A firm that hires out farm machinery needs a battery-powered multirotor drone to spray crops on plots that are too small, wet or steep for a tractor. Each week brings a new pilot, who knocks it in the van, lands it hard and returns it wet with chemicals. It must fold without tools and rinse clean with a hose. The depot must be able to change one broken arm and leave the others in place. If a motor stops in the air, enough lift must remain for a landing.

The firm already owns the batteries and stocks the spray tips, so the drone must take both.

The maker is a small light-metal and assembly shop. It doesn't work carbon fibre. It can pay for small casting and moulding tools, but not for large injection or blow moulds.

| Need | Target or limit |
|---|---|
| Yearly number | 300 |
| Spray liquid | 10 L (10 kg) |
| Batteries | two 6-cell 16 Ah packs in series, 44.4 V; each 193 × 77 × 66 mm, 4 kg the pair; XT90-S plug |
| Mass without liquid and batteries | 14 kg at most |
| Power in hover, full | 3.7 kW at most |
| Hover time, full, on 80% of the charge | 8 min at least |
| Spray tips | size 02 flat fan, 0.8 L/min each at 3 bar |
| Total spray flow at 3 bar | 2.8 L/min at least |
| Pressure when tips clog | line holds 4.5 bar |
| Folded size | 1,050 × 1,050 mm, 600 mm high at most |
| Unfolding by one person | 5 min |
| Landing, full | 2 g |
| Knock on anything that sticks out | 20 N |
| Changing an arm with hand tools | 30 min |
| Price from the maker, without batteries | €6,000 |

## Design

**Lifting it all through one battery plug**

Liquid and batteries weigh 14 kg. At the mass limit the drone takes off at 28 kg, or 275 N. Four rotors would be cheapest, but when one stops, the rest can't hold the craft level. With six, I can throttle back the rotor opposite the dead one and come down on four, each giving 69 N. Eight would add a third more motors, controllers and folds, which the price won't bear. I take six.

The rotors stand 702 mm from the centre, and so 702 mm from each other. Propellers of 635 mm leave 67 mm between discs. The craft may weigh 12.7 kg dry. In hover each rotor then gives 43.7 N at 3,700 rpm for about 1.27 N m, which is 0.49 kW at the shaft. Six take 2.95 kW, or about 3.65 kW from the battery at 81% efficiency. That is 82 A, and the XT90 plug bears 90 A. At equal thrust, propellers of 610 mm would need 3.65 × 635/610 = 3.8 kW and miss the limit of 3.7. Even with the larger ones, that limit really asks for about 12.9 kg dry, not 14.

A 180 rpm/V outrunner gives 0.053 N m per ampere: 1.3 N m rated, 3.2 N m at its peak. It drives the propeller directly. Full thrust is 110 N per rotor. It pulls the shaft upward, and a flanged screw in the shaft's foot hands it to the lower of two 10 × 22 × 6 mm bearings. While all six motors run, the flight controller reads the total current from a Hall sensor and holds it to 90 A lasting, 180 A for ten seconds. The speed controllers can't limit what a chafed lead draws, and it could catch fire, so each arm has a 60 A fuse under the distribution board.

The speed controllers could sit in the hub. They would then heat a closed bay, and three heavy phase leads would run down each arm. I put each in its motor pod, on a cast base with eleven cooling fins. At 1,800 of each half a year, small casting dies are worth buying. Casting asks for even walls and draft: about 2.3 mm, with 1.5° outside and 3° inside.

**Arms that fold, and stay tight**

Thrust bends the arm most at the mouth of its root clamp, 573 mm from the rotor: 110 × 0.573 = 63 N m. A 30 × 1.5 mm tube has a section modulus of 912 mm³, so it sees 69 MPa. 6061-T6 yields at about 276. Carbon tube would save about 0.5 kg over six arms, but the shop can't work it and it costs more. Aluminium it is, also for the two 2.5 mm hub plates, which stand 42 mm apart with the clamps between them.

The arms could pull off for transport, but hirers would lose them and wear out six sets of plugs. So they fold, 364 mm from the centre. With a level hinge pin, thrust would work straight against the latch. With an upright pin it doesn't turn the joint at all, and the height stays the same. The arms swing through 108°, just short of the point where a motor meets the next arm.

An over-centre lever would lock faster, but it develops play as it wears. I use a union sleeve, M35 × 1.5, with a 30° cone that centres the outer half and draws the faces together. At full thrust the fold carries 110 × 0.338 = 37 N m. Over a lever of about 17 mm, that pulls on cone and thread with a little over 2 kN. The price is nearly seven turns per arm.

Leads and hose must cross the fold. An XT60 plug measures 15.5 × 8.2 mm, so its diagonal is 17.5 mm and it passes an 18 mm liner. The way lies on the side away from the pin, so the leads bend widely. Way and pin side by side set the 33 mm collar, and with it the tube's size. Loose coils in the tubes give the extra length.

The blades fold too. Full thrust takes 5,900 rpm, and the speed controllers stop at 6,500. There each blade pulls with 2.4 kN. Its nylon root is 27 mm wide and 9 mm thick round a 15 mm brass bush, which leaves 108 mm² and a mean of 22 MPa. I estimate 53 MPa at the edge of the eye, where damp glass-filled nylon bears 105 in a single pull. Fatigue and heat lower that, so they must be worked out and the blades spun before release. The bush turns on an 8 mm pin with a 4 mm hole. Held at its foot only, that pin would see 2,400 × 6.2 / 47 = 317 MPa, more than 6061 yields at. A top plate therefore ties both pins together. Blades are needed by the thousand, so they are injection moulded.

**Liquid and batteries below, electronics above**

The tank hangs under the hub, with a 204 × 164 mm well in its top for the two packs side by side. This keeps the heavy items near the middle and leaves the electronics dry above. Blow moulding needs a mould that 300 tanks a year can't pay for. Rotational moulding in 3 mm polyethylene can be paid for. Threads come out poorly that way, so filler neck and outlet are turned and spin-welded on. The canopy is vacuum formed from 1.6 mm ASA for the same reason of tool cost. It stands on foam tape.

Three tips give 2.4 L/min, which is too little. Four give 3.2. They hang under the side and rear motors, 702 and 351 mm off the centreline. The pump gives 5 L/min at 3.5 bar, and its bypass opens at 4.5 bar. The hoses and plastic fittings are rated for 10 bar. The splitter sits beside the pump at the same height, and it and its feed hoses stay nearly 70 mm above a flat floor. Hung straight below the pump's elbow, it would come down to 23 mm and one feed hose to about 7 mm, level with the skid tubes. Stubble would tear it, and it would spill chemicals on whoever stands by. The drop rods stick out most, so each hangs in a rubber root that lets it bend away.

Two bent loops of 18 × 1.5 mm tube make the legs. At 2 g each leg takes 28 × 9.81 × 2 / 4 = 137 N. The tank, bolted to a rail across each loop, ties the loops together, so sideways the leg bends most where the rail is welded in. There the foot stands 71 mm out: 9.8 N m over 296 mm³ is 33 MPa. The skid's corner sees more, since the rubber sleeves touch the floor 99 mm in from it: up to 13.6 N m, or 46 MPa. If one skid lands first it may take the whole load, which doubles these to 66 and 92 MPa. Even weld-softened 6061 bears both, as it yields at about 105. Leg clamps, root clamps and tank brackets are sawn from extruded bars and drilled. A profile die costs far less than a casting tool.

**Putting it together and taking it apart**

The lower plate gets its clamps, posts, leg blocks and distribution board first. Each arm is built up with its pod and motor, laid in against its stop post and plugged in. The upper clamps and plate close over all six. Electronics, canopy and antennas follow, then legs, tank, hoses and nozzles, and the propellers last.

To change an arm, the depot lifts canopy and access plate, unplugs the arm, takes out its keeper screw, loosens its clamp through the upper plate and draws it out. A spray arm's hose must also be freed at its tee and its ties cut. If a short has blown the arm's fuse, the distribution board must be unplugged, unscrewed and turned over too, and a new fuse soldered in. Pump and flow meter have sealed plugs, so the tank comes away too.

**Against the brief**

- 10 L: to be tested by filling.
- Batteries: met. The pair, 193 × 154 mm, fits the well, and the plug suits.
- Dry mass: not shown. I budget 11.6 kg. The aluminium may bring it to about 12.7 kg of the 14 allowed, so the pieces' masses must be added up and the craft weighed.
- Hover power: to be tested. At 12.7 kg dry it comes to about 3.65 kW, and the torque to 1.27 N m of the rated 1.3. Both margins are thinner than my estimates are sure. The added-up mass must stay under 12.9 kg, and the motors' heat must be measured along with the power.
- Hover time: 16 Ah × 0.8 / 82 A = 9.4 min, to be tested.
- Spray flow: to be tested with water. The stock tips pass 3.2 L/min at 3 bar, and the pump leaves 0.5 bar for hoses and valves.
- 4.5 bar: to be tested with water. Hoses and plastic fittings are rated above it, but not every part in the line has a rating. The makers of pump, adaptor and nozzles must state theirs.
- Folded size: met, about 940 × 890 mm and 509 mm high, within 1,050 × 1,050 and 600.
- Unfolding in 5 min: to be tested. Six sleeves take some forty turns.
- Folding without tools: sleeves and blades move by hand, but whether a hand tightens a sleeve enough for the fold's 2 kN isn't shown. That torque must be worked out. Rinsing: to be tested.
- 2 g landing: to be tested. The legs pass on paper, the clamps' grip is unproved.
- 20 N knock: to be tested on antennas and rods, and on folded arms once they have a strap or catch.
- Arm change in 30 min: to be tested, also with a blown fuse.
- One motor out: to be tested. Four rotors at 69 N draw about 82 × 4/6 × (69/43.7)^1.5 = 108 A, which the current limit would allow for ten seconds only. Heading control is lost too, so the pilot must land at once. After ten seconds 90 A couldn't carry a full craft and it would drop, so on a dead motor the flight controller lifts the limit until touchdown and begins the descent itself. But 108 A is past the plug's lasting 90 A, and about 2 N m is past each motor's rated 1.3. How long they stand the heat has to be worked out, then tested.
- 300 a year at €6,000: not costed; the parts list must be priced before release. Six rotors, aluminium tube, extruded clamps, the rotationally moulded tank and the formed canopy serve it.

Two weak spots stay open. Only the friction of the hinge pin holds a folded arm, and a 20 N knock at the motor turns it with 6.8 N m. It needs a strap or catch, which isn't in the model yet. Flow meter and outlet elbow hang 43 mm above a flat floor, where tall stubble can still reach them. They need a guard or a higher place; until then the drone must land on clear ground. The arm fuses hold up the release until they are tested. Each bears the 60 A peak, but on a short it must blow before the batteries' own protection cuts off all six motors. The craft then lands as with one motor out, if its electronics ride out the dip; a short on the bench must show both.

design.py (build123d, millimetres) builds the pieces and their assembly, and ends with product, the parts list, where each made piece names the folder of its shop programs. Its other words: bodies: what moves as one, the first standing still; joins: how the copies of a body hold; joints: a tree, each at 0 in the pose drawn; stops: copies that meet at the end of a range; cables: drawn only; order: each copy with the way it comes from, and how far; show: about six seconds of the product at work; carries: the load of its use; yearly: how many are made in a year; spec: the ratings, loads, sizes and flows of such a product; drives: what moves each axis; tools: tool points with their payload; balances: it walks, flies, swims or balances. Part 1 of 4:

FILE: design.py
"""Six-rotor 10 litre crop sprayer. The filler is the nose and points to +x; arm angles count anticlockwise from it."""

import functools
import math
from collections import namedtuple

from build123d import *


# Layout
ROTOR_R = 702
ARM_Z = 428
ARMS = (30, 90, 150, 210, 270, 330)
SPRAY_ARMS = (90, 150, 210, 270)
CLOCKWISE_ARMS = (30, 150, 270)
PROP_ANGLES = (128, 0, 65, 104, 96, 71)
SIDES = (-1, 1)

# Threads: pitch and clearance hole
PITCH = {3: 0.5, 4: 0.7, 5: 0.8, 6: 1.0}
CLEAR = {3: 3.4, 4: 4.5, 5: 5.5}
G14_D, G14_PITCH = 13.16, 1.337  # G1/4 pipe thread

PLATE_T = 2.5
HUB_H = 42  # between the plates
DECK_Z = ARM_Z - HUB_H / 2
UPPER_Z = DECK_Z + HUB_H
LOBE_R, LOBE_W, NOTCH_R, NOTCH_W = 134, 60, 118, 40  # upper plate
HATCH_R, HATCH_GAP = 82, 0.5  # access plate
LEAD_SLOT_R, LEAD_SLOT_L, LEAD_SLOT_W = 60, 22, 12
CLAMP_R, CLAMP_L, CLAMP_W, CLAMP_GAP = 107, 44, 44, 1  # root clamps
CLAMP_BOLT_Y, PINCH_SEAT_D, PINCH_SEAT_DEPTH = 18, 6, 3.5
CLAMP_BOLTS = [(x, s * CLAMP_BOLT_Y) for x in (-16, 16) for s in SIDES]
PINCH_BOLTS = [(0, s * CLAMP_BOLT_Y) for s in SIDES]  # hold the arm while the upper plate is off
POST_D, POST_THREAD = 6, 8
STOP_POST = (75, 13.5)  # the arm tube is pushed in against it
EDGE_POST_R = 110
HOSE_PORT, PUMP_PORT, METER_PORT, ANTENNA_PORT = (60, -16), (38, -92), (38, -110), (-38, 110)
PORT_D, GROMMET_D, GROMMET_LIP, LEAD_D = 12, 16, 2, 3.5  # an XT30 plug passes the bare port; a slit grommet then closes it round the lead
DRAIN_AT = (0, 0)  # under the board
LEAD_CLAMP_X, CLIP_W, CLIP_T, CLIP_BEND, CLIP_BOLT, CLIP_END, CLIP_WASHER_T = -150, 10, 1.2, 1, 11, 16, 0.8  # each pole has its own nylon clip
MAIN_LEAD_D, MAIN_LEAD_Y, MAIN_LEAD_Z = 6, 5.5, 6.5  # where they leave the canopy

# Canopy: a quarter of the rim as (x, y, corner radius), and the crown's heights at CROWN_Y for each x
CANOPY_RIM = [(181, 0, 300), (173, 64, 18), (140, 121, 18), (96, 143, 17), (74, 124, 12), (46, 124, 12), (32, 144, 17)]
CROWN_Y = (0, 62, 112, 155)
CROWN = [(-190, 42, 43, 43, 42), (-145, 65, 68, 62, 54), (-85, 79, 86, 68, 57), (0, 85, 93, 71, 58), (85, 84, 89, 70, 59), (145, 74, 77, 67, 60), (190, 61, 62, 61, 58)]
CANOPY_WALL, CANOPY_DRAFT, CANOPY_EDGE, CANOPY_GAP = 1.6, 3, 12, 1.4
TAPE_W, TAPE_T = 4, 2  # foam tape, which the rim squeezes
VALLEY_X, TAIL_Y = 58, 49  # where the canopy's screws stand
CANOPY_SCREW_Z, CANOPY_SCREW_HOLE, CANOPY_WASHER_T = 5, 4, 1
AIR_HOLE_Z, AIR_HOLE_D, MEMBRANE_D, MEMBRANE_T = 17, 7, 11, 0.3  # lets the barometer breathe; a membrane behind it keeps the spray out
BLOCK_L, BLOCK_W, BLOCK_H, BLOCK_BOLT, BLOCK_REBATE = 16, 10, 10, 5, (2.6, 2.2)
BOOT_W, BOOT_T, BOOT_PROUD, BOOT_SQUEEZE, BOOT_BORE = 42, 6, 1, 3.6, 28.4
LEAD_BOOT_W, LEAD_BOOT_BORE = 28, 5.4

# Electronics
BOARD_R, BOARD_T, BOARD_LIFT, BOARD_BOLT_R = 46, 1.6, 8, 44
BOARD_BOLT_ANGLES = (60, 120, 240, 300)
XT60_R, XT60_PINS, XT60_W, XT60_H, XT60_BODY, XT60_NOSE, XT60_PLUG_L = 31, 7.2, 15.5, 8.2, 8, 7, 16
XT30_AT, XT30_PINS, XT30_W, XT30_T, XT30_BODY, XT30_PLUG_L = [(12, -10), (39, 0)], 5, 10.2, 5.2, 4, 13
MAIN_PADS, MAIN_PAD_HOLE, XT60_PAD_HOLE, XT30_PAD_HOLE = [(-13, -7), (-13, 7)], 5.3, 2.7, 1.8
PAD_T = 2
FUSE, FUSE_R = (10, 5, 4), 27  # one for each arm, under the board
CONTROLLER, MODULE, MODULE_X = (60, 44, 14), (24, 40, 12), 63
SIGNAL_PLUG, SIGNAL_PLUG_DEPTH, PLUG_GRIP = (7, 4, 8), 4, 0.04
# The flight controller's sockets: the way that each faces, and how far it lies to the left
SOCKETS = {30: (0, 15), "power": (0, 6), "pump": (0, -4.5), 330: (0, -15), 90: (90, 0), "left antenna": (90, 14), 150: (180, -15), "receiver": (180, -6.5), "current": (180, 2.5),
           210: (180, 15), "right antenna": (270, -14), 270: (270, 0), "meter": (270, 14)}
SENSOR_AT, SENSOR, SENSOR_BORE, SENSOR_BOLT, SENSOR_THREAD = (-95, MAIN_PADS[0][1]), (12, 20, 20), 8, 6.5, 7  # the plus lead runs through it
XT90_AT, XT90_DROOP, XT90_SIZE, XT90_SEAM, XT90_GRIPS = (-203, 0, 399), 35, (29, 21, 11), 19, (11, 13.5, 16)

# Antennas
FOOT_AT, FOOT_D, FOOT_H, FOOT_BOLT, EAR_W = (-37, 153), 14, 22, 4, 18
STALK_D, STALK_LEAN, STALK_SEAT = 6, 27, 8
DISH_Z, DISH_D, DISH_T, DISH_BOSS_D, DISH_BOSS_H = 494, 48, 2, 14, 9
ANTENNA_D, ANTENNA_H = 56, 13
MAST_PIN_D, MAST_PIN_L, ANTENNA_BOLT, ANTENNA_THREAD = 2, 12, 16, 6  # two screws at each end of a mast and a pin at each end of its stalk set the compass's heading

TUBE_D, TUBE_WALL = 30, 1.5
TUBE_BORE = TUBE_D - 2 * TUBE_WALL
FOLD_R, FOLD_ANGLE = 364, 108
COLLAR_D, SPIGOT_D, SPIGOT_BORE = 33.2, 26.8, 23.5
WAY_D, WAY_Y, WAY_L, WEB_L = 20, -5, 14, 12  # the way for leads and hose lies across from the pin, so that they bend widely
BASE_THREAD, BASE_COLLAR, BASE_END, BASE_RIVET = -7, -17, -39, -31  # along the arm, from the split
TIP_SHOULDER, TIP_END, TIP_RIVET = 25, 67, 59
CONE_ANGLE, CONE_END_D = 30, 30.3  # the sleeve's seat on the tip
PIN_Y, PIN_D, PIN_L, PUNCH_D = 10, 5, 20, 4
LUG_R, LUG_W, LUG_PLAY, LUG_LEAD_IN, LUG_CLEAR_Y, FORK_DEPTH = 5, 11, 0.1, 0.6, 3, 5.2
LINER_BORE = 18  # keeps leads and hose off the metal, and passes an XT60 plug
DRAG_RING_Z, DRAG_RING_BORE, DRAG_RING_CORD = 20.5, 30.5, 1.5  # a greased O-ring keeps the sleeve from shaking loose
DRAG_GROOVE_D, DRAG_GROOVE_W = 30.7, 2.1  # squeezes it by a tenth
LOCK_D, LOCK_PITCH, LOCK_LEAD_IN = 35, 1.5, 0.8
LOCK_PLAY = 0.1  # the sleeve's thread is so much wider than the base's
SLEEVE_D, SLEEVE_RIB_D, SLEEVE_BAND, SLEEVE_BORE, SLEEVE_LIP, SLEEVE_THREAD, SLEEVE_RELIEF = 38, 40, 4.5, 33.4, 2, -9, 3
SLEEVE_FLUTES, FLUTE_R, FLUTE_DEPTH = 12, 4.5, 0.9
RIVET_D, RIVET_HOLE, RIVET_HEAD_D = 3.2, 3.3, 6.7
KEEPER_HOLE = 3.6  # an M3 screw stands in it with a degree of play, to level the motor
INNER_START = STOP_POST[0] + POST_D / 2
OUTER_START = FOLD_R + TIP_SHOULDER
BUNG_END, BUNG_T, BUNG_SQUEEZE, BUNG_GRIP = 105.5, 4, 0.6, 0.4  # lies against the keeper screw
# What runs in an arm: its diameter, and its place (y, z) at the two ends of the arm and in the fold
Strand = namedtuple("Strand", "d at_ends in_fold")
PLUS, MINUS = Strand(4.2, (5.5, 2), (-3, -4.5)), Strand(4.2, (-5.5, 2), (-3, 4.5))
THROTTLE, SPRAY = Strand(2.4, (0, 7.5), (1, 0)), Strand(6, (0, -5.5), (-8.5, 0))
COIL_R, COIL_TURN = 10, 450  # of the slack in each tube

# Motor pod, from the motor's axis at the height of the arm's axis
POD_D, POD_DRAFT, POD_CORE_DRAFT, POD_WALL = 73, 1.5, 3, 2.3
POD_TOP, POD_DECK, POD_FLOOR, POD_BELLY, POD_FINS = 14, 11.5, 9, 11.2, 16
SADDLE_END, SADDLE_COLLAR, TUBE_STOP, SADDLE_W, SADDLE_GAP = -102, -85, -40, 41, 0.8
POD_GASKET_W, POD_GASKET_T = 3.2, 2
SADDLE_RIBS, RIB_T, RIB_H = (-73, -68, -63, -58, -53, -48), 2.2, 13
FIN_PITCH, FINS, FIN_T = 6, 11, 2
BOSS_D = 6.6
SADDLE_BOLTS = [(x, y) for x in (-80, -41) for y in (-18.5, 18.5)]
NOSE_BOLTS, NOSE_STOP_D, NOSE_STOP_H = [(23.5, -19.5), (23.5, 19.5)], 5, 0.7
SIDE_SCREWS, SIDE_SCREW_Z = (-97.5, -89.5), 5.5
NOSE_X, NOSE_W, NOSE_DEPTH, HOOD_X = 40, 33, 14.5, 47
HOSE_SLOT_X, HOSE_SLOT_L, HOSE_SLOT_W = -68, 24, 8
LENS_W, LENS_H, LENS_DEPTH, LENS_WALL, LENS_Z = 26, 12, 7, 1.2, -8
LAMP_W, LAMP_H, LAMP_T, LAMP_HOLE, LAMP_PAD_Y = 22, 8.6, 1, 6.5, 1
ESC_D, ESC_H, ESC_FRONT, ESC_BACK, ESC_HUMP = 62, 5.5, 19, -27, (32, 16, 13)  # a potted disc with its capacitors in a hump
# The phase leads run half round the hump to their plug, so that the pod's halves part by 50 with it in
PHASE_HOLES, PHASE_D, PHASE_LEAD_D, PHASE_BUSH_D, PHASE_BUSH_LIP = [(-26, 11.5), (-19, 17), (-11, 22.5)], 6, 3.5, 8, 1.2
PHASE_SOCKET_AT, PHASE_PLUG, PHASE_PINS, PHASE_BODY, PHASE_NOSE = (-18, -17), (17.5, 8, 13), 5.5, 6, 6

# Motor, 6215 outrunner
SEAT_Z, CARRIER_FOOT_D, CARRIER_D, CARRIER_BORE, CARRIER_PCD = 13.5, 40, 36, 19.6, 29
STATOR_D, STATOR_Z, STATOR_H, SLOTS, COIL_RISE = 62, 17.5, 15, 24, 1.8
STATOR_TOP = STATOR_Z + STATOR_H
BEARING_D, BEARING_W, SHAFT_D, INNER_RING_D = 22, 6, 10, 13.8  # 6900 ball bearing
BEARING_SEAT_D = BEARING_D - 0.01
SHIM_D, SHIM_T = 13, 0.5  # picked to leave the shaft 0.05 of end float
BELL_FOOT = STATOR_TOP + SHIM_T
RING_D, RING_BORE, RING_Z, RING_TOP, MAGNETS, AIR_GAP = 69.4, 66.4, 15, 37, 28, 0.4
WEB_Z, BELL_TOP, BELL_D = 34.8, 39.6, 67.6
VENTS, VENT_W, VENT_R, VENT_DEPTH, VENT_HOLE = 12, 9, 24, 2.2, 6
SHAFT_PRESS, SHAFT_HEAD_D, SHAFT_HEAD_H, SHAFT_THREAD = 0.03, 13, 2, 10
COVER_TOP, COVER_BOSS_D, HUB_Z, PILOT_D, PILOT_H = 41, 26, 44, 6, 2

# Propeller, 25 x 8.8 inches: 43.7 N in hover at 3700 rpm, 110 N at 5900 rpm. The controllers stop at 6500 rpm, where each blade pulls 2.4 kN
PROP_D, PROP_PCD, PIVOT_R, PIVOT_D = 635, 18, 24, 8
HUB_W, HUB_T, HUB_POST_D = 24, 2.5, 6.5
TENON_D, TENON_PLAY, TENON_H, TENON_LEAD_IN = 6.5, 0.1, 2.3, 0.4  # each pivot stands in the top plate too
ROOT_W, ROOT_T, ROOT_DRAFT, ROOT_RAMP = 27, 9, 1, (1, 13)  # at full speed the pull puts 53 MPa on the eye, and pull and lift 37 on the neck; damp nylon bears 105
EYE_D, EYE_BORE, EYE_GROOVE_D, EYE_GROOVE_W, EYE_LEAD_IN = 15, 8.1, 14.2, 1, 0.5  # a bush is moulded into it
WASHER_D, WASHER_BORE, WASHER_T, CUSHION_T, CUSHION_SQUEEZE = 16, 8.2, 0.5, 1.5, 0.3  # a rubber washer gives each blade its friction
HUB_GAP = ROOT_T + 2 * WASHER_T + CUSHION_T - CUSHION_SQUEEZE
BLADE_Z = HUB_Z + HUB_T + HUB_GAP - WASHER_T - ROOT_T / 2
BLADE_L = PROP_D / 2 - PIVOT_R
# Blade stations: distance from the pivot, leading edge, chord, pitch angle, thickness, and how much of the section is shank
BLADE = [(0, 12.5, 25, 0, 5.8, 1), (14, 12, 24, 0, 5.8, 1), (28, 12.5, 28, 6, 5.7, 0.6), (44, 15, 39, 14, 5.2, 0.2), (62, 16.5, 47, 19, 4.5, 0), (85, 17, 50, 18, 3.9, 0),
         (130, 16, 45, 13, 3.3, 0), (190, 13.5, 36, 9.5, 2.6, 0), (243, 10.5, 27, 7.8, 2.1, 0), (280, 8, 20, 6.7, 1.8, 0), (BLADE_L, 4, 12, 6.4, 1.6, 0)]
# Sections: share of the chord, then shares of the thickness: the aerofoil's above and below the chord line, and the shank's on each side
AEROFOIL = [(0.03, 0.3, 0.17, 0.22), (0.12, 0.58, 0.24, 0.39), (0.3, 0.75, 0.25, 0.49), (0.55, 0.66, 0.23, 0.5), (0.8, 0.4, 0.21, 0.44)]
TRAILING_EDGE, SHANK_EDGE = 0.8, 3

# Drop rods and nozzles, below the arm's axis
ROOT_CONE_D, ROOT_CONE_END_D, ROOT_CONE_Z, ROOT_SLEEVE_D, ROOT_END_Z, ROOT_FLANGE, ROOT_BOLT = 39, 33, -31, 21, -80, 4.5, 14
SHOULDER_D, SHOULDER_L, SHOULDER_THREAD, SHOULDER_HEAD = 4, 4, 5, (6, 3, 2)  # the root's screws seat on the pod by their shoulders, which limit the rubber's squeeze
ROD_D, ROD_WALL, ROD_TOP, ROD_END, ROD_GRIP = 14, 1, -52, -157, 0.4
ROD_PEG_Z, ROD_PEG_D = -66, 5  # two pegs of the rubber root catch in the rod
ROD_NOTCH_Z, ROD_NOTCH_L, ROD_NOTCH_W = -99, 28, 7
NOZZLE_TOP, VALVE_Z, NOZZLE_CAP_Z, NOZZLE_CAP_END, TIP_Z = -149, -174, -196, -217, -222
NOZZLE_EAR_X, NOZZLE_EAR_D, NOZZLE_EAR_W, NOZZLE_SLIT = -12, 6, 8, 1  # its slit collar clamps the rod
INLET_D, INLET_TOP = 10.5, -145  # stands out of the collar, so that a finger frees the hose once the nozzle is off its rod
FEED_LEAN, FEED_Z, UNION_RISE, UNION_L = 36, -107, 83, 30

# Landing gear; a loop is laid out in its own plane, from the middle of its skid
LEG_D, LEG_WALL, LEG_BEND = 18, 1.5, 45
SKID_Y, SKID_Z, LOOP_LEAN, LEG_RAKE = 259, 16, 21, 20
LOOP_FOOT, LOOP_H, LOOP_END, RAIL_H = 287, 396, 81, 199
LEG_BLOCK_X, LEG_BLOCK_L, LEG_BOLT_X, LEG_TOP_BOLT = 96, 30, 11, (5, -11.5)
LEG_TAP_BLIND, LEG_TAP_THROUGH = 9, 12  # a leg block's lower two threads go through
EAR_Z, EAR_H, EAR_T, SPLIT, CAP_WALL = 12.3, 15.5, 8, 0.5, 2.5
BRACKET_X, BRACKET_L, RAIL_CAP_L, RAIL_BOLT_X, BRACKET_BACK, SHELF_T = (-81, 55), 24, 16, 5, 11, 8
RAIL_LOBE_R = RAIL_CAP_L / 2 - RAIL_BOLT_X
SKID_SLEEVE_X, SKID_SLEEVE_L, SKID_SLEEVE_GRIP, SKID_BOLT_SEAT = 188, 42, 0.3, 10
LEG_TIES, RAIL_TIE_X = (228, 300, 358), 132


def lean_of_loop(height):
    """Distance from the middle and height above the floor of a place on a landing loop."""
    return SKID_Y - height * math.sin(math.radians(LOOP_LEAN)), SKID_Z + height * math.cos(math.radians(LOOP_LEAN))


def leg_x(height):
    return LOOP_FOOT - height * math.tan(math.radians(LEG_RAKE))


LEG_TOP_Y, LEG_TOP_Z = lean_of_loop(LOOP_H)
RAIL_Y, RAIL_Z = lean_of_loop(RAIL_H)
LEG_HEAD = DECK_Z - PLATE_T - LEG_TOP_Z

# Tank: wings, keel and snout, each as side view, half front view, half plan and edge radius
TANK_WALL, TANK_TOP, WING_Z, TANK_FLOOR, SUMP_Z = 3, 274, 192, 102, 87
FILLER_X, FILLER_Z, FILLER_LEAN = 226, 278, 17


def filler_pad(x):
    return x, FILLER_Z + (FILLER_X - x) * math.tan(math.radians(FILLER_LEAN))


WINGS = ([(-166, WING_Z), (156, WING_Z), (150, TANK_TOP), (-150, TANK_TOP)], [(167, 180), (169, 222), (122, 280)], [(-200, 66), (-100, 180), (72, 180), (190, 58)], 10)
KEEL = ([(-192, 140), (-158, 140), (-120, TANK_FLOOR), (137, TANK_FLOOR), (156, 140), (171, 140), (171, 256), (-177, 256), (-193, 170)],
        [(50, 94), (103, 152), (103, 270)], [(-215, 56), (-150, 125), (116, 125), (190, 58)], 12)
SNOUT = ([(120, 155), (210, 177), (229, 213), (289, 247), filler_pad(288), filler_pad(164), (152, 240), (120, 240)], [(66, 140), (62, 310)], [(100, 90), (240, 90), (300, 20)], 8)
WELL_X, WELL_Z, WELL_L, WELL_W, WELL_R = -10, 226, 204, 164, 6  # fits closely round two 6S 16 Ah packs, 193 x 77 x 66 each
GUTTER_W, GUTTER_R = 20, 15  # drains the well to the rear
DIMPLE_AT, DIMPLE_R = (-166, 72, 260), 8
RIDGE_X, RIDGE_TOP, RIDGE_W = 131, 286, 84
LEDGE_Z, LEDGE_Y, LEDGE_L, TANK_BOLT_Y = 227, 136, 38, 150
SUMP_X, SUMP_D, SUMP_TAPER = 100, 46, 34
BUSH_D, BUSH_FLANGE_D, BUSH_FLANGE_T, TANK_WASHER_T = 10, 16, 1.5, 1
TUNNEL_D, TUNNEL_WAIST_Z, CORE_DRAFT = 11, 218, 1  # each bolt passes through a moulded tunnel with a wall of its own
NECK_D, NECK_PITCH, NECK_H, NECK_RELIEF, NECK_PLUG_D, NECK_BORE = 104, 3, 17, 5, 94, 88
NECK_PLAY = 0.2  # the filler cap's thread is so much wider than the neck's
GASKET_T, GASKET_SQUEEZE = 3, 1  # closed-cell foam, which a hand can squeeze
RELIEF_ROOM = 0.4  # the thread relief of a cap or a lock sleeve is so much wider than the thread that runs into it
CAP_H, CAP_T, CAP_RIBS, CAP_RIB_H, CAP_RIB_W = 19, 3, 24, 2, 4.5
VENT_STEM_D, VENT_BORE, VENT_KNOB_D, VENT_KNOB_H, TETHER_L, TETHER_T, TETHER_ANGLE, STUD_D = 8, 2, 16, 7, 38, 1.6, -56, 6
OUTLET_D, OUTLET_PITCH, OUTLET_H, OUTLET_RELIEF, OUTLET_PLUG_D, OUTLET_BORE = 38, 2, 13, 3.5, 30, 24
OUTLET_CAP_D, OUTLET_CAP_H, OUTLET_CAP_FLOOR, OUTLET_FLUTES = 48, 18, 7, 16
STRAINER_RIM_D, STRAINER_RIM_T = 27, 1
INSERT_D, INSERT_HOLE, INSERT_L, INSERT_FLANGE = 7, 6.9, 11, 1
POCKET_D, POCKET_L = 6.4, 14  # each insert sits in a closed boss, so that no hole opens into the liquid
ANCHOR_X, ANCHOR_Y, ANCHOR_L, ANCHOR_W, ANCHOR_H, ANCHOR_GAP, ANCHOR_BOLT = -11, 110, 62, 10, 8, 4, 25
STRAP_W, STRAP_T, STRAP_RISE, STRAP_LAP = 30, 1.2, 10, 210

# Pump and plumbing
PUMP_X, PUMP_D, PUMP_Y, PUMP_HEAD_Y, PUMP_PORT_Y, PUMP_PORT_X, PUMP_FOOT_T = 15, 48, (-62, 61), 16, 45, 30, 3
PUMP_Z = TANK_FLOOR - INSERT_FLANGE - PUMP_FOOT_T - PUMP_D / 2 + 1
PUMP_BOLTS = [(x, y) for x in (-28, 28) for y in (-40, 0)]
ADAPTOR_L, ELBOW_RISE, ELBOW_REACH, TEE_REACH, COLLAR_H, SOCKET_DEPTH, SOCKET_GRIP = 16, 15, 18, 19, 3, 12, 0.06
METER_AT, METER_L = (54, -84, 54), 56
SEALED_D, SEALED_L, SEALED_NOSE_D, SEALED_NOSE_L = 9, 12, 7, 6  # pump and meter unplug, so that the tank comes away
METER_NOSE_D = 5  # the meter's socket is the smaller one, so that the pump's lead can't go into it
PUMP_SOCKET, METER_TOP = Pos(-26, -52, 8) * Rot(0, -90, 0), 13
SPLITTER_GAP, OUTLET_TURN = 7, -55  # the splitter sits level with the pump, clear of stubble
HOSE_D, THIN_HOSE_D = 8, 6

UP = (Align.CENTER, Align.CENTER, Align.MIN)
DOWN = (Align.CENTER, Align.CENTER, Align.MAX)


def sin(degrees):
    return math.sin(math.radians(degrees))


def cos(degrees):
    return math.cos(math.radians(degrees))


def tan(degrees):
    return math.tan(math.radians(degrees))


def polar(angle, r, beside=0):
    """The point r along a ray and so far to its left."""
    return r * cos(angle) - beside * sin(angle), r * sin(angle) + beside * cos(angle)


def outline(corners, plane=Plane.XY):
    """A face through corners (u, v) or (u, v, radius)."""
    with BuildSketch(plane) as sketch:
        Polygon(*[c[:2] for c in corners], align=None)
        for corner in corners:
            if len(corner) > 2:
                fillet(sketch.vertices().sort_by_distance((*corner[:2], 0))[0], corner[2])
    return sketch.sketch


def section(*corners):
    """The half section (radius, z) of a round piece."""
    return outline(corners, Plane.XZ)


def hole(at, along, d, depth, **more):
    return {"at": tuple(at), "along": tuple(along), "d": d, "depth": depth, **more}


def tapped(at, along, m, depth):
    """A tapped hole, drilled three pitches deeper than its thread."""
    return hole(at, along, m - PITCH[m], depth + 3 * PITCH[m], tap=m, tap_depth=depth)


def drill(holes):
    """Takes the holes out of the piece that is being built."""
    for h in holes:
        with Locations(Plane(h["at"], z_dir=h["along"])):
            Cylinder(h.get("ream", h["d"]) / 2, h["depth"], align=UP, mode=Mode.SUBTRACT)
            if "tap" in h:
                Cylinder(h["tap"] / 2, h["tap_depth"], align=UP, mode=Mode.SUBTRACT)
            if "countersink" in h:
                Cone(h["countersink"] / 2, 0, h["countersink"] / 2, align=UP, mode=Mode.SUBTRACT)


def rims(builder, axis, end):
    return builder.edges().filter_by(GeomType.CIRCLE).group_by(axis)[end]


# ---------------------------------------------------------------- Hub

def rim_outline():
    half = CANOPY_RIM + [(-x, y, r) for x, y, r in CANOPY_RIM[::-1]]
    return outline(half + [(x, -y, r) for x, y, r in half[-2:0:-1]])


def wall_radius(angle):
    """How far from the centre an arm passes the canopy's rim."""
    x, y, _ = CANOPY_RIM[-1] if angle % 180 == 90 else CANOPY_RIM[1]
    return x * abs(cos(angle)) + y * abs(sin(angle))


def wall_places():
    """Where the canopy is screwed: on the inside of its rim, y pointing out."""
    (tip, _, _), (corner_x, corner_y, _), valley = CANOPY_RIM[0], CANOPY_RIM[1], CANOPY_RIM[4][1]
    bow = math.degrees(math.atan2(tip - corner_x, corner_y))
    places = [Pos(x, s * valley) * Rot(0, 0, 90 - 90 * s) for s in SIDES for x in (-VALLEY_X, VALLEY_X)]
    places += [Pos(-tip + TAIL_Y * tan(bow), s * TAIL_Y) * Rot(0, 0, 90 - s * bow) for s in SIDES]
    return [p * Pos(0, -CANOPY_WALL) for p in places]


def through_wall(height):
    """On the canopy's outside, z pointing out square to the wall."""
    return Pos(0, CANOPY_WALL - height * tan(CANOPY_DRAFT), height) * Rot(CANOPY_DRAFT - 90, 0, 0)


def hole_under(place, d, depth, **more):
    """The hole for a screw whose head stands at that place."""
    return hole(place.position, -Plane(place).z_dir, d, depth, **more)


CLAMP_POINTS = [polar(a, CLAMP_R + x, y) for a in ARMS for x, y in CLAMP_BOLTS]
STOP_POINTS = [polar(a, *STOP_POST) for a in ARMS]
EDGE_POINTS = [polar(a - 30, EDGE_POST_R) for a in ARMS]
PINCH_POINTS = [polar(a, CLAMP_R + x, y) for a in ARMS for x, y in PINCH_BOLTS]  # a key reaches through, so that one arm comes out alone
KEEPER_POINTS = [polar(a, CLAMP_R) for a in ARMS]
BOARD_POINTS = [polar(a, BOARD_BOLT_R) for a in BOARD_BOLT_ANGLES]
BLOCK_POINTS = [tuple((p * Pos(s * BLOCK_BOLT, -BLOCK_W / 2)).position)[:2] for p in wall_places() for s in SIDES]
LEAD_CLAMP_POINTS = [(LEAD_CLAMP_X, y + math.copysign(CLIP_BOLT, y)) for _, y in MAIN_PADS]
SENSOR_POINTS = [(SENSOR_AT[0], SENSOR_AT[1] + s * SENSOR_BOLT) for s in SIDES]
LEG_POINTS = [(e * LEG_BLOCK_X + k * LEG_TOP_BOLT[0], s * (LEG_TOP_Y + LEG_TOP_BOLT[1])) for s in SIDES for e in SIDES for k in SIDES]
FOOT_POINTS = [(FOOT_AT[0], s * FOOT_AT[1]) for s in SIDES]
FOOT_BOLT_POINTS = [(x + s * FOOT_BOLT, y) for x, y in FOOT_POINTS for s in SIDES]
HOSE_POINTS = [polar(a, *HOSE_PORT) for a in SPRAY_ARMS]
LEAD_POINTS = [PUMP_PORT, METER_PORT] + [(ANTENNA_PORT[0], s * ANTENNA_PORT[1]) for s in SIDES]
LOWER_HOLES = {CLEAR[3]: CLAMP_POINTS + STOP_POINTS + EDGE_POINTS + BOARD_POINTS + BLOCK_POINTS + SENSOR_POINTS + FOOT_BOLT_POINTS + [DRAIN_AT], CLEAR[4]: LEG_POINTS + LEAD_CLAMP_POINTS}
UPPER_HOLES = {CLEAR[3]: CLAMP_POINTS + PINCH_POINTS + EDGE_POINTS + KEEPER_POINTS}
ACCESS_HOLES = {CLEAR[3]: STOP_POINTS}


def plate_holes(holes):
    return [hole((x, y, PLATE_T), (0, 0, -1), d, PLATE_T) for d, points in holes.items() for x, y in points]


def make_lower_plate():
    with BuildPart() as plate:
        with BuildSketch() as plan:
            add(rim_outline())
            before = plan.vertices()
            for x, y in FOOT_POINTS:  # ears for the antennas
                with Locations((x, y - math.copysign(EAR_W, y))):
                    SlotCenterToCenter(2 * EAR_W, EAR_W, rotation=90)
            fillet([v for v in plan.vertices() if abs(v.Y) < FOOT_AT[1] - 1 and all(v.distance(b) > 0.01 for b in before)], 3.5)
            with Locations(*HOSE_POINTS, *LEAD_POINTS):
                Circle(PORT_D / 2, mode=Mode.SUBTRACT)
        extrude(amount=PLATE_T)
        drill(plate_holes(LOWER_HOLES))
    return plate.part


def hatch_outline(radius):
    return outline([(*polar(a + 15, radius / cos(15)), 10) for a in range(0, 360, 30)])


def make_upper_plate():
    lobe = [(0, LOBE_R, -LOBE_W / 2), (0, LOBE_R, LOBE_W / 2), (30, NOTCH_R, -NOTCH_W / 2), (30, NOTCH_R, NOTCH_W / 2)]
    with BuildPart() as plate:
        extrude(outline([(*polar(a + turn, r, beside), 6) for a in ARMS for turn, r, beside in lobe]), PLATE_T)
        extrude(hatch_outline(HATCH_R + HATCH_GAP), PLATE_T, mode=Mode.SUBTRACT)
        drill(plate_holes(UPPER_HOLES))
    return plate.part


def make_access_plate():
    with BuildPart() as plate:
        with BuildSketch():
            add(hatch_outline(HATCH_R))
            with PolarLocations(LEAD_SLOT_R, len(ARMS), ARMS[0]):
                SlotOverall(LEAD_SLOT_L, LEAD_SLOT_W, mode=Mode.SUBTRACT)
            with PolarLocations(XT30_AT[1][0], 2):
                Circle(PORT_D / 2, mode=Mode.SUBTRACT)
        extrude(amount=PLATE_T)
        drill(plate_holes(ACCESS_HOLES))
    return plate.part


def clamp_profile():
    with BuildSketch(Plane.YZ) as profile:
        with Locations((0, CLAMP_GAP / 2)):
            Rectangle(CLAMP_W, (HUB_H - CLAMP_GAP) / 2, align=(Align.CENTER, Align.MIN))
        fillet(profile.vertices(), 0.8)
        Circle(TUBE_D / 2, mode=Mode.SUBTRACT)
    return profile.sketch


LOWER_CLAMP_HOLES = [tapped((x, y, HUB_H / 2), (0, 0, -1), 3, HUB_H / 2 + 1) for x, y in CLAMP_BOLTS + PINCH_BOLTS]
UPPER_CLAMP_HOLES = [hole((x, y, HUB_H / 2), (0, 0, -1), CLEAR[3], HUB_H / 2 + 1) for x, y in CLAMP_BOLTS + PINCH_BOLTS] + [tapped((0, 0, HUB_H / 2), (0, 0, -1), 3, 8)]
PINCH_SEATS = [hole((x, y, HUB_H / 2), (0, 0, -1), PINCH_SEAT_D, PINCH_SEAT_DEPTH) for x, y in PINCH_BOLTS]


def make_lower_clamp():
    with BuildPart() as clamp:
        extrude(clamp_profile(), CLAMP_L / 2, both=True)
        drill(LOWER_CLAMP_HOLES)
    return clamp.part


def make_upper_clamp():
    with BuildPart() as clamp:
        extrude(clamp_profile(), CLAMP_L / 2, both=True)
        drill(UPPER_CLAMP_HOLES + PINCH_SEATS)
    return clamp.part


POST_HOLES = [tapped((0, 0, 0), (0, 0, 1), 3, POST_THREAD), tapped((0, 0, HUB_H), (0, 0, -1), 3, POST_THREAD)]


def make_post():
    with BuildPart() as post:
        Cylinder(POST_D / 2, HUB_H, align=UP)
        chamfer(post.edges().filter_by(GeomType.CIRCLE), 0.3)
        drill(POST_HOLES)
    return post.part


@functools.cache
def canopy_body(inset):
    """The canopy's outside, or the room inside it."""
    with BuildPart() as body:
        with BuildSketch():
            add(rim_outline())
            if inset:
                offset(amount=-inset)
        extrude(amount=100, taper=CANOPY_DRAFT)
        for x, *heights in CROWN:
            half = [(y, z - inset) for y, z in zip(CROWN_Y, heights)]
            with BuildSketch(Plane.YZ.offset(x)):
                with BuildLine():
                    crown = Spline(*[(-y, z) for y, z in half[:0:-1]], *half)
                    Polyline(crown @ 1, (CROWN_Y[-1], -5), (-CROWN_Y[-1], -5), crown @ 0)
                make_face()
        loft(mode=Mode.INTERSECT)
        fillet(body.faces().sort_by(Axis.Z)[-1].edges(), CANOPY_EDGE - inset)
    return body.part


def arch(width, height):
    """Round at the top, square at the foot, standing on z = 0 and facing x."""
    with BuildSketch(Plane.YZ) as shape:
        Rectangle(width, height - width / 2, align=(Align.CENTER, Align.MIN))
        with Locations((0, height - width / 2)):
            Circle(width / 2)
    return shape.sketch


# Boots and their notches in the rim: direction, distance from the centre, width, and the height of the boot's middle or the notch's top
BOOTS = [(a, wall_radius(a), BOOT_W, HUB_H / 2) for a in ARMS] + [(180, CANOPY_RIM[0][0] - 1, LEAD_BOOT_W, MAIN_LEAD_Z)]
CANOPY_NOTCHES = [(a, reach, width - BOOT_SQUEEZE, centre + (width - BOOT_SQUEEZE) / 2) for a, reach, width, centre in BOOTS]
AIR_PLACES = [p * through_wall(AIR_HOLE_Z) for p in wall_places()[0:3:2]]
CANOPY_HOLES = [hole_under(p * through_wall(CANOPY_SCREW_Z), CANOPY_SCREW_HOLE, 4) for p in wall_places()]
CANOPY_HOLES += [hole_under(p, AIR_HOLE_D, 5) for p in AIR_PLACES]


def make_canopy():
    with BuildPart() as canopy:
        add(canopy_body(0))
        add(canopy_body(CANOPY_WALL), mode=Mode.SUBTRACT)
        split(bisect_by=Plane.XY.offset(CANOPY_GAP))  # the trimmed rim stands on the foam tape
        for angle, reach, width, height in CANOPY_NOTCHES:
            extrude(Rot(0, 0, angle) * Pos(reach, 0, -1) * arch(width, height + 1), 10, both=True, mode=Mode.SUBTRACT)
        drill(CANOPY_HOLES)
    return canopy.part


def make_rim_tape():
    with BuildPart() as tape:
        with BuildSketch():
            add(rim_outline())
            offset(amount=-TAPE_W, mode=Mode.SUBTRACT)
        extrude(amount=TAPE_T)
    return tape.part


def block_profile():
    wide, high = BLOCK_REBATE  # the tape runs on under it
    return outline([(-wide, 0), (-wide, high, 0.5), (-high * tan(CANOPY_DRAFT), high, 0.5), (-BLOCK_H * tan(CANOPY_DRAFT), BLOCK_H, 1), (-BLOCK_W, BLOCK_H, 1), (-BLOCK_W, 0, 0.5)], Plane.YZ)


BLOCK_HOLES = [tapped((s * BLOCK_BOLT, -BLOCK_W / 2, 0), (0, 0, 1), 3, BLOCK_H + 1) for s in SIDES]
BLOCK_HOLES += [tapped((through_wall(CANOPY_SCREW_Z) * Pos(0, 0, -CANOPY_WALL)).position, (0, -cos(CANOPY_DRAFT), -sin(CANOPY_DRAFT)), 3, BLOCK_W + 1)]


def make_canopy_block():
    with BuildPart() as block:
        extrude(block_profile(), BLOCK_L / 2, both=True)
        drill(BLOCK_HOLES)
    return block.part


def boot(width, centre, bore, places):
    """A foam plug for one of the canopy's notches; it stands on the tape."""
    with BuildPart() as plug:
        with BuildSketch():
            with BuildLine():
                top = CenterArc((0, 0), width / 2, 0, 180)
                Polyline(top @ 1, (-width / 2, CANOPY_GAP - centre), (width / 2, CANOPY_GAP - centre), top @ 0)
            make_face()
            with Locations(*places):
                Circle(bore / 2, mode=Mode.SUBTRACT)
        extrude(amount=BOOT_T)
    return plug.part


def make_arm_boot():
    return boot(BOOT_W, HUB_H / 2, BOOT_BORE, [(0, 0)])


def make_lead_boot():  # keeps the battery's leads apart and off the plate's edge
    return boot(LEAD_BOOT_W, MAIN_LEAD_Z, LEAD_BOOT_BORE, [(s * MAIN_LEAD_Y, 0) for s in SIDES])


def board_corners():
    return [polar(a + s * 4, BOARD_R / cos(26)) for a in range(0, 360, 60) for s in SIDES]


def make_distribution_board():
    with BuildPart() as board:
        with BuildSketch():
            Polygon(*board_corners(), align=None)
            for d, points in ((3.2, BOARD_POINTS), (MAIN_PAD_HOLE, MAIN_PADS), (XT60_PAD_HOLE, [polar(a, XT60_R, s * XT60_PINS / 2) for a in ARMS for s in SIDES]),
                              (XT30_PAD_HOLE, [(x, y + s * XT30_PINS / 2) for x, y in XT30_AT for s in SIDES])):
                with Locations(*points):
                    Circle(d / 2, mode=Mode.SUBTRACT)
        extrude(amount=BOARD_T)
    return board.part


# The stalk's axis leaves the middle of the foot's top and enters the middle of the dish's boss
STALK_RISE = DISH_Z - DISH_BOSS_H - DECK_Z - FOOT_H
STALK_L = STALK_RISE / cos(STALK_LEAN) + 2 * STALK_SEAT
FOOT_HOLES = [hole((0, 2 * sin(STALK_LEAN), FOOT_H + 2 * cos(STALK_LEAN)), (0, -sin(STALK_LEAN), -cos(STALK_LEAN)), STALK_D + 0.1, STALK_SEAT + 2)]
DISH_HOLES = [hole((0, -2 * sin(STALK_LEAN), -DISH_BOSS_H - 2 * cos(STALK_LEAN)), (0, sin(STALK_LEAN), cos(STALK_LEAN)), STALK_D + 0.1, STALK_SEAT + 2)]
PIN_INSET = STALK_SEAT / 2
FOOT_HOLES += [hole((-FOOT_D / 2, -PIN_INSET * sin(STALK_LEAN), FOOT_H - PIN_INSET * cos(STALK_LEAN)), (1, 0, 0), MAST_PIN_D, FOOT_D + 1)]
FOOT_HOLES += [tapped((s * FOOT_BOLT, 0, 0), (0, 0, 1), 3, 7) for s in SIDES]
DISH_HOLES += [hole((-DISH_BOSS_D / 2, PIN_INSET * sin(STALK_LEAN), PIN_INSET * cos(STALK_LEAN) - DISH_BOSS_H), (1, 0, 0), MAST_PIN_D, DISH_BOSS_D + 1)]
DISH_HOLES += [hole((s * ANTENNA_BOLT, 0, DISH_T), (0, 0, -1), CLEAR[3], DISH_T + 2) for s in SIDES]
STALK_PINS = (PIN_INSET, STALK_L - PIN_INSET)
STALK_HOLES = [hole((-STALK_D / 2, 0, z), (1, 0, 0), MAST_PIN_D, STALK_D + 1) for z in STALK_PINS]


def make_antenna_foot():
    with BuildPart() as foot:
        Cylinder(FOOT_D / 2, FOOT_H, align=UP)
        chamfer(foot.edges().filter_by(GeomType.CIRCLE), 0.5)
        drill(FOOT_HOLES)
    return foot.part


def make_antenna_stalk():
    with BuildPart() as stalk:
        Cylinder(STALK_D / 2, STALK_L, align=UP)
        drill(STALK_HOLES)
    return stalk.part


def make_antenna_dish():
    with BuildPart() as dish:
        revolve(section((0, DISH_T), (DISH_D / 2, DISH_T), (DISH_D / 2, 0), (DISH_BOSS_D / 2, 0, 1), (DISH_BOSS_D / 2, -DISH_BOSS_H), (0, -DISH_BOSS_H)), Axis.Z)
        drill(DISH_HOLES)
    return dish.part


# ---------------------------------------------------------------- Arms and folds

INNER_L = FOLD_R + BASE_COLLAR - INNER_START
OUTER_L = ROTOR_R + TUBE_STOP - OUTER_START
OUTER_POD_X = ROTOR_R - OUTER_START
# The pod's side screws stand square to its drafted walls
SIDE_PLACES = [Pos(x, s * (SADDLE_W / 2 - 1 - SIDE_SCREW_Z * tan(POD_DRAFT)), SIDE_SCREW_Z) * Rot(s * (POD_DRAFT - 90), 0, 0) for x in SIDE_SCREWS for s in SIDES]


def rivet_holes(x):
    return [hole((x, 0, s * TUBE_D / 2), (0, 0, -s), RIVET_HOLE, 4) for s in SIDES]


INNER_HOLES = [hole((CLAMP_R - INNER_START, 0, TUBE_D / 2), (0, 0, -1), KEEPER_HOLE, 4), *rivet_holes(FOLD_R + BASE_RIVET - INNER_START)]
OUTER_HOLES = rivet_holes(FOLD_R + TIP_RIVET - OUTER_START)
OUTER_HOLES += [hole_under(Pos(OUTER_POD_X, 0) * Rot(flip, 0, 0) * p, KEEPER_HOLE, 10) for flip in (0, 180) for p in SIDE_PLACES]


def ring_profile(d, wall, plane=Plane.XY):
    with BuildSketch(plane) as profile:
        Circle(d / 2)
        Circle(d / 2 - wall, mode=Mode.SUBTRACT)
    return profile.sketch


def make_inner_tube():
    with BuildPart() as tube:
        extrude(ring_profile(TUBE_D, TUBE_WALL, Plane.YZ), INNER_L)
        drill(INNER_HOLES)
    return tube.part


def make_outer_tube():
    with BuildPart() as tube:
        extrude(ring_profile(TUBE_D, TUBE_WALL, Plane.YZ), OUTER_L)
        with BuildSketch():  # way out for the hose
            with Locations((OUTER_POD_X + HOSE_SLOT_X, 0)):
                SlotOverall(HOSE_SLOT_L, HOSE_SLOT_W)
        extrude(amount=-TUBE_D, mode=Mode.SUBTRACT)
        drill(OUTER_HOLES)
    return tube.part


def bung(strands):
    """Shuts an inner tube and grips what runs in it, so that no pull reaches the plugs. A knife slit leads to each hole"""
    with BuildPart() as disc:
        with BuildSketch():
            Circle((TUBE_BORE + BUNG_SQUEEZE) / 2)
            for strand in strands:
                with Locations(strand.at_ends):
                    Circle((strand.d - BUNG_GRIP) / 2, mode=Mode.SUBTRACT)
        extrude(amount=BUNG_T)
    return disc.part


def make_spray_arm_bung():
    return bung([PLUS, MINUS, THROTTLE, SPRAY])


def make_front_arm_bung():
    return bung([PLUS, MINUS, THROTTLE])


# The fold's pieces lie along z, which points out along the arm; the pin lies along x, and +x is underneath.
# The sleeve is a union nut: it screws onto the base, and its cone centres the tip and draws it in without play.
# Thrust bends the joint one way only: the faces press at the top, and cone and thread take the pull, 2.2 kN at full thrust.
# The spring pin is tight in the lug, and its friction holds a folded arm. Folded, the two halves meet on flat mitres.
CONE_START = TIP_SHOULDER - (COLLAR_D - CONE_END_D) / 2 / tan(CONE_ANGLE)
BASE_OUTSIDE = [(SPIGOT_D / 2 - 0.5, BASE_END), (SPIGOT_D / 2, BASE_END + 0.5), (SPIGOT_D / 2, BASE_COLLAR), (LOCK_D / 2 - 0.5, BASE_COLLAR), (LOCK_D / 2, BASE_COLLAR + 0.5)]
BASE_INSIDE = [(SPIGOT_BORE / 2, -WEB_L), (SPIGOT_BORE / 2, BASE_END + 0.5), (SPIGOT_BORE / 2 + 0.5, BASE_END)]
TIP_OUTSIDE = [(COLLAR_D / 2, CONE_START), (CONE_END_D / 2, TIP_SHOULDER), (SPIGOT_D / 2, TIP_SHOULDER), (SPIGOT_D / 2, TIP_END - 0.5), (SPIGOT_D / 2 - 0.5, TIP_END)]
TIP_INSIDE = [(SPIGOT_BORE / 2 + 0.5, TIP_END), (SPIGOT_BORE / 2, TIP_END - 0.5), (SPIGOT_BORE / 2, WEB_L)]
TIP_GROOVE = (DRAG_RING_Z - DRAG_GROOVE_W / 2, DRAG_RING_Z + DRAG_GROOVE_W / 2)
BASE_HOLES = [hole((-COLLAR_D / 2, PIN_Y, 0), (1, 0, 0), PIN_D, (COLLAR_D + PIN_L) / 2), hole((COLLAR_D / 2, PIN_Y, 0), (-1, 0, 0), PUNCH_D, COLLAR_D / 2)]
BASE_HOLES += [hole((s * SPIGOT_D / 2, 0, BASE_RIVET), (-s, 0, 0), RIVET_HOLE, 4) for s in SIDES]
TIP_HOLES = [hole((-LUG_W / 2, PIN_Y, 0), (1, 0, 0), PIN_D, LUG_W + 3, countersink=PIN_D + 0.6)]
TIP_HOLES += [hole((s * SPIGOT_D / 2, 0, TIP_RIVET), (-s, 0, 0), RIVET_HOLE, 4) for s in SIDES]


def lug_blank():
    """The part of the collar that stands round the pin."""
    with BuildPart() as lug:
        with Locations((0, PIN_Y, 0)):
            Cylinder(LUG_R, COLLAR_D, rotation=(0, 90, 0))
        Cylinder(COLLAR_D / 2, 2 * LUG_R, mode=Mode.INTERSECT)
    return lug.part


def shape_hinge(lug, out, flank):
    """Gives the half that is being built its mitre, its knuckle, the way for the leads and a lead-in at each flank; its collar lies toward out."""
    extrude(outline([(PIN_Y, 0), (LOCK_D, 0), (LOCK_D, out * (LOCK_D - PIN_Y) * tan(FOLD_ANGLE / 2))], Plane.YZ), LOCK_D, both=True, mode=Mode.SUBTRACT)
    add(lug)
    drill([hole((0, WAY_Y, 0), (0, 0, out), WAY_D, WAY_L)])
    for s in SIDES:
        lead_in = [(s * flank, out * (LUG_LEAD_IN - LUG_R)), *[(s * flank + e * LUG_R, out * (LUG_LEAD_IN - 2 * LUG_R)) for e in SIDES]]
        extrude(outline(lead_in, Plane.XZ), COLLAR_D, both=True, mode=Mode.SUBTRACT)


def make_fold_base():
    nose = [(LOCK_D / 2, BASE_THREAD - LOCK_LEAD_IN), (LOCK_D / 2 - LOCK_LEAD_IN, BASE_THREAD), (COLLAR_D / 2, BASE_THREAD), (COLLAR_D / 2, 0)]
    lug = lug_blank()
    with BuildPart() as base:
        revolve(section(*BASE_OUTSIDE, *nose, (0, 0), (0, -WEB_L), *BASE_INSIDE), Axis.Z)
        shape_hinge(lug, -1, LUG_W / 2 + LUG_PLAY)
        with Locations((0, COLLAR_D / 2, -FORK_DEPTH)):  # the fork
            Box(LUG_W + 2 * LUG_PLAY, COLLAR_D, 2 * FORK_DEPTH, align=UP, mode=Mode.SUBTRACT)
        drill(BASE_HOLES)
    return base.part

def make_fold_tip():
    near, far = TIP_GROOVE
    groove = [(COLLAR_D / 2, near), (DRAG_GROOVE_D / 2, near), (DRAG_GROOVE_D / 2, far), (COLLAR_D / 2, far)]
    lug = lug_blank()
    with BuildPart() as tip:
        revolve(section((0, WEB_L), (0, 0), (COLLAR_D / 2, 0), *groove, *TIP_OUTSIDE, *TIP_INSIDE), Axis.Z)
        shape_hinge(lug, 1, LUG_W / 2)
        for s in SIDES:  # room for the fork
            corners = [(s * LUG_W / 2, LUG_CLEAR_Y, 2.5), (s * COLLAR_D, LUG_CLEAR_Y), (s * COLLAR_D, COLLAR_D), (s * LUG_W / 2, COLLAR_D)]
            extrude(outline(corners), FORK_DEPTH, both=True, mode=Mode.SUBTRACT)
        drill(TIP_HOLES)
    return tip.part


SLEEVE_END = TIP_SHOULDER + SLEEVE_LIP
SLEEVE_OUTSIDE = [(SLEEVE_D / 2 - 0.4, BASE_COLLAR), (SLEEVE_D / 2, BASE_COLLAR + 0.4), (SLEEVE_D / 2, BASE_COLLAR + SLEEVE_BAND - 1), (SLEEVE_RIB_D / 2, BASE_COLLAR + SLEEVE_BAND),
                  (SLEEVE_RIB_D / 2, SLEEVE_END - SLEEVE_BAND), (SLEEVE_D / 2, SLEEVE_END - SLEEVE_BAND + 1), (SLEEVE_D / 2, SLEEVE_END - 1), (SLEEVE_D / 2 - 1, SLEEVE_END)]


def fluted_outline(d, flutes):
    with BuildSketch() as shape:
        Circle(d / 2)
        with PolarLocations(d / 2 - FLUTE_DEPTH + FLUTE_R, flutes):
            Circle(FLUTE_R, mode=Mode.SUBTRACT)
    return shape.sketch


SLEEVE_CONE = [(SLEEVE_BORE / 2, TIP_SHOULDER - (SLEEVE_BORE - CONE_END_D) / 2 / tan(CONE_ANGLE)), (CONE_END_D / 2, TIP_SHOULDER)]


def make_lock_sleeve():
    relief = SLEEVE_THREAD + SLEEVE_RELIEF
    groove = [(LOCK_D / 2, relief), ((LOCK_D + RELIEF_ROOM) / 2, relief), ((LOCK_D + RELIEF_ROOM) / 2, SLEEVE_THREAD), (LOCK_D / 2, SLEEVE_THREAD)]
    inside = [(CONE_END_D / 2, SLEEVE_END), *SLEEVE_CONE[::-1], (SLEEVE_BORE / 2, relief + LOCK_LEAD_IN), *groove, (LOCK_D / 2, BASE_COLLAR)]
    with BuildPart() as sleeve:
        revolve(section(*SLEEVE_OUTSIDE, *inside), Axis.Z)
        with PolarLocations(SLEEVE_RIB_D / 2 - FLUTE_DEPTH + FLUTE_R, SLEEVE_FLUTES):
            Cylinder(FLUTE_R, 2 * SLEEVE_END, mode=Mode.SUBTRACT)
    return sleeve.part


# ---------------------------------------------------------------- Motor pods; both halves rise from the joint face

def pad(x0, x1, width, radius=1):
    with BuildSketch() as shape:
        with Locations(((x0 + x1) / 2, 0)):
            RectangleRounded(x1 - x0, width, radius)
    return shape.sketch


def discs(d, *points):
    with BuildSketch() as shape:
        with Locations(*points):
            Circle(d / 2)
    return shape.sketch


def along_arm(profile, x0, x1, draft):
    """A profile that runs along the arm, with drafted ends."""
    with BuildPart() as bar:
        extrude(profile, 2 * abs(SADDLE_END), both=True)
        extrude(pad(x0, x1, 2 * SADDLE_W, 3), TUBE_D, taper=draft, mode=Mode.INTERSECT)
    return bar.part


def round_profile(d):
    with BuildSketch(Plane.YZ) as profile:
        Circle(d / 2)
    return profile.sketch


def hood():
    with BuildPart() as wedge:
        extrude(pad(POD_D / 2 - 8, HOOD_X, NOSE_W, 4), POD_TOP, taper=POD_DRAFT)
        extrude(outline([(0, -1), (HOOD_X + 1, -1), (HOOD_X + 1, 2), (POD_D / 2 - 2, POD_TOP - 1), (0, POD_TOP - 1)], Plane.XZ), NOSE_W, both=True, mode=Mode.INTERSECT)
    return wedge.part


def fins():
    with BuildPart() as comb:
        for k in range(FINS):
            x = (k - FINS // 2) * FIN_PITCH
            extrude(Pos(0, 0, POD_FLOOR) * pad(x - FIN_T / 2 - 0.1, x + FIN_T / 2 + 0.1, POD_D + 4, 0.5), POD_FINS - POD_FLOOR, taper=POD_DRAFT)
        extrude(discs(POD_D - 0.6, (0, 0)), POD_FINS + 1, taper=POD_DRAFT, mode=Mode.INTERSECT)
    return comb.part


ROOT_BOLTS = [(0, s * ROOT_BOLT) for s in SIDES]


@functools.cache
def pod_body(upper):
    """The outside of a pod half, as the cavity forms it."""
    height, crown, side = POD_TOP if upper else POD_BELLY, TUBE_D / 2 + POD_WALL, SADDLE_W / 2 - 1
    shoulder = [(side, 0), (side - 11 * tan(POD_DRAFT), 11), (9, crown + 0.5)]
    collar = along_arm(outline(shoulder + [(-y, z) for y, z in shoulder[::-1]], Plane.YZ), SADDLE_END, SADDLE_COLLAR, POD_DRAFT)
    saddle = along_arm(round_profile(2 * crown), SADDLE_END + 3, -POD_D / 2, POD_DRAFT)
    extra = hood() if upper else fins()
    with BuildPart() as body:
        extrude(discs(POD_D, (0, 0)), height, taper=POD_DRAFT)
        extrude(pad(TUBE_STOP - 4, -POD_D / 4, SADDLE_W - 0.6), height, taper=POD_DRAFT)
        add([collar, saddle, extra])
        extrude(pad(SADDLE_COLLAR - 1, TUBE_STOP, SADDLE_W), 3, taper=POD_DRAFT)
        for x in SADDLE_RIBS:
            extrude(pad(x - RIB_T / 2, x + RIB_T / 2, SADDLE_W - 1.2, 0.6), RIB_H, taper=POD_DRAFT)
        extrude(discs(BOSS_D, *SADDLE_BOLTS), height, taper=POD_DRAFT)
        if not upper:
            extrude(pad(POD_D / 2 - 4.5, NOSE_X, NOSE_W, 2), NOSE_DEPTH, taper=POD_DRAFT)
            extrude(Pos(0, 0, POD_FLOOR) * discs(BOSS_D, *NOSE_BOLTS, *ROOT_BOLTS), POD_FINS - POD_FLOOR, taper=POD_DRAFT)
            with BuildSketch():
                with Locations((HOSE_SLOT_X, 0)):
                    SlotOverall(HOSE_SLOT_L, HOSE_SLOT_W)
            extrude(amount=TUBE_D, taper=-POD_CORE_DRAFT, mode=Mode.SUBTRACT)
    return body.part


@functools.cache
def pod_room(upper):
    """What the core forms: the room for the controller, the tube's seat and the gap that lets the screws clamp it."""
    depth = POD_DECK if upper else POD_FLOOR
    seat = along_arm(round_profile(TUBE_D), SADDLE_END - 5, TUBE_STOP + 0.8, POD_CORE_DRAFT)
    with BuildPart() as room:
        extrude(discs(POD_D - 2 * POD_WALL, (0, 0)), depth, taper=POD_CORE_DRAFT)
        extrude(pad(TUBE_STOP - 3, -POD_D / 4, TUBE_D - 6), depth, taper=POD_CORE_DRAFT)
        extrude(pad(POD_D / 4, NOSE_X - POD_WALL, NOSE_W - 2 * POD_WALL, 2), POD_FLOOR - 1.5 * upper, taper=POD_CORE_DRAFT)
        if not upper:  # behind the lamp
            extrude(pad(POD_D / 2 - 3, NOSE_X - POD_WALL - 0.2, LAMP_W, 1.2), NOSE_DEPTH - 2.5, taper=POD_CORE_DRAFT)
        for x, y in NOSE_BOLTS:  # each boss runs out into the wall
            with BuildSketch():
                SlotCenterPoint((1.1 * x, 1.1 * y), (x, y), BOSS_D)
            extrude(amount=depth, taper=-POD_CORE_DRAFT, mode=Mode.SUBTRACT)
        add(seat)
        extrude(pad(SADDLE_END - 5, HOOD_X + 5, 2 * SADDLE_W), SADDLE_GAP)
        extrude(Pos(0, 0, SADDLE_GAP) * discs(NOSE_STOP_D, *NOSE_BOLTS), -NOSE_STOP_H, mode=Mode.SUBTRACT)  # these meet before the gasket is squeezed by more than 30%
    return room.part


CARRIER_POINTS = [polar(a, CARRIER_PCD / 2) for a in range(45, 360, 90)]
SEAT_D, SHAFT_ROOM_D = CARRIER_FOOT_D + 0.1, 16
LENS_PLACE = Pos(NOSE_X + LENS_Z * tan(POD_DRAFT), 0, LENS_Z) * Rot(0, 90 + POD_DRAFT, 0) * Rot(0, 0, 90)
POD_TOP_HOLES = [tapped((x, y, 0), (0, 0, 1), 3, 10) for x, y in SADDLE_BOLTS + NOSE_BOLTS]
POD_SIDE_HOLES = [tapped(p.position, -Plane(p).z_dir, 3, 7.5) for p in SIDE_PLACES]
POD_BOTTOM_HOLES = [hole((x, y, 0), (0, 0, 1), CLEAR[3], POD_FINS + 2) for x, y in SADDLE_BOLTS + NOSE_BOLTS]
POD_BOTTOM_HOLES += [tapped((x, y, POD_FINS), (0, 0, -1), 3, POD_FINS - POD_FLOOR + 1) for x, y in ROOT_BOLTS] + [hole_under(Rot(180, 0, 0) * LENS_PLACE, LAMP_HOLE, 3.5)]


def make_pod_top():
    with BuildPart() as pod:
        add(pod_body(True))
        add(pod_room(True), mode=Mode.SUBTRACT)
        with Locations((0, 0, SEAT_Z)):  # centres the stator carrier
            Cylinder(SEAT_D / 2, POD_TOP, align=UP, mode=Mode.SUBTRACT)
        deck = [(SHAFT_ROOM_D, [(0, 0)]), (CLEAR[3], CARRIER_POINTS), (PHASE_D, PHASE_HOLES)]
        drill([hole((x, y, POD_TOP), (0, 0, -1), d, 4) for d, points in deck for x, y in points] + POD_TOP_HOLES + POD_SIDE_HOLES)
    return pod.part


def make_pod_bottom():
    with BuildPart() as pod:
        add(pod_body(False))
        add(pod_room(False), mode=Mode.SUBTRACT)
        drill(POD_BOTTOM_HOLES + POD_SIDE_HOLES)
    return pod.part
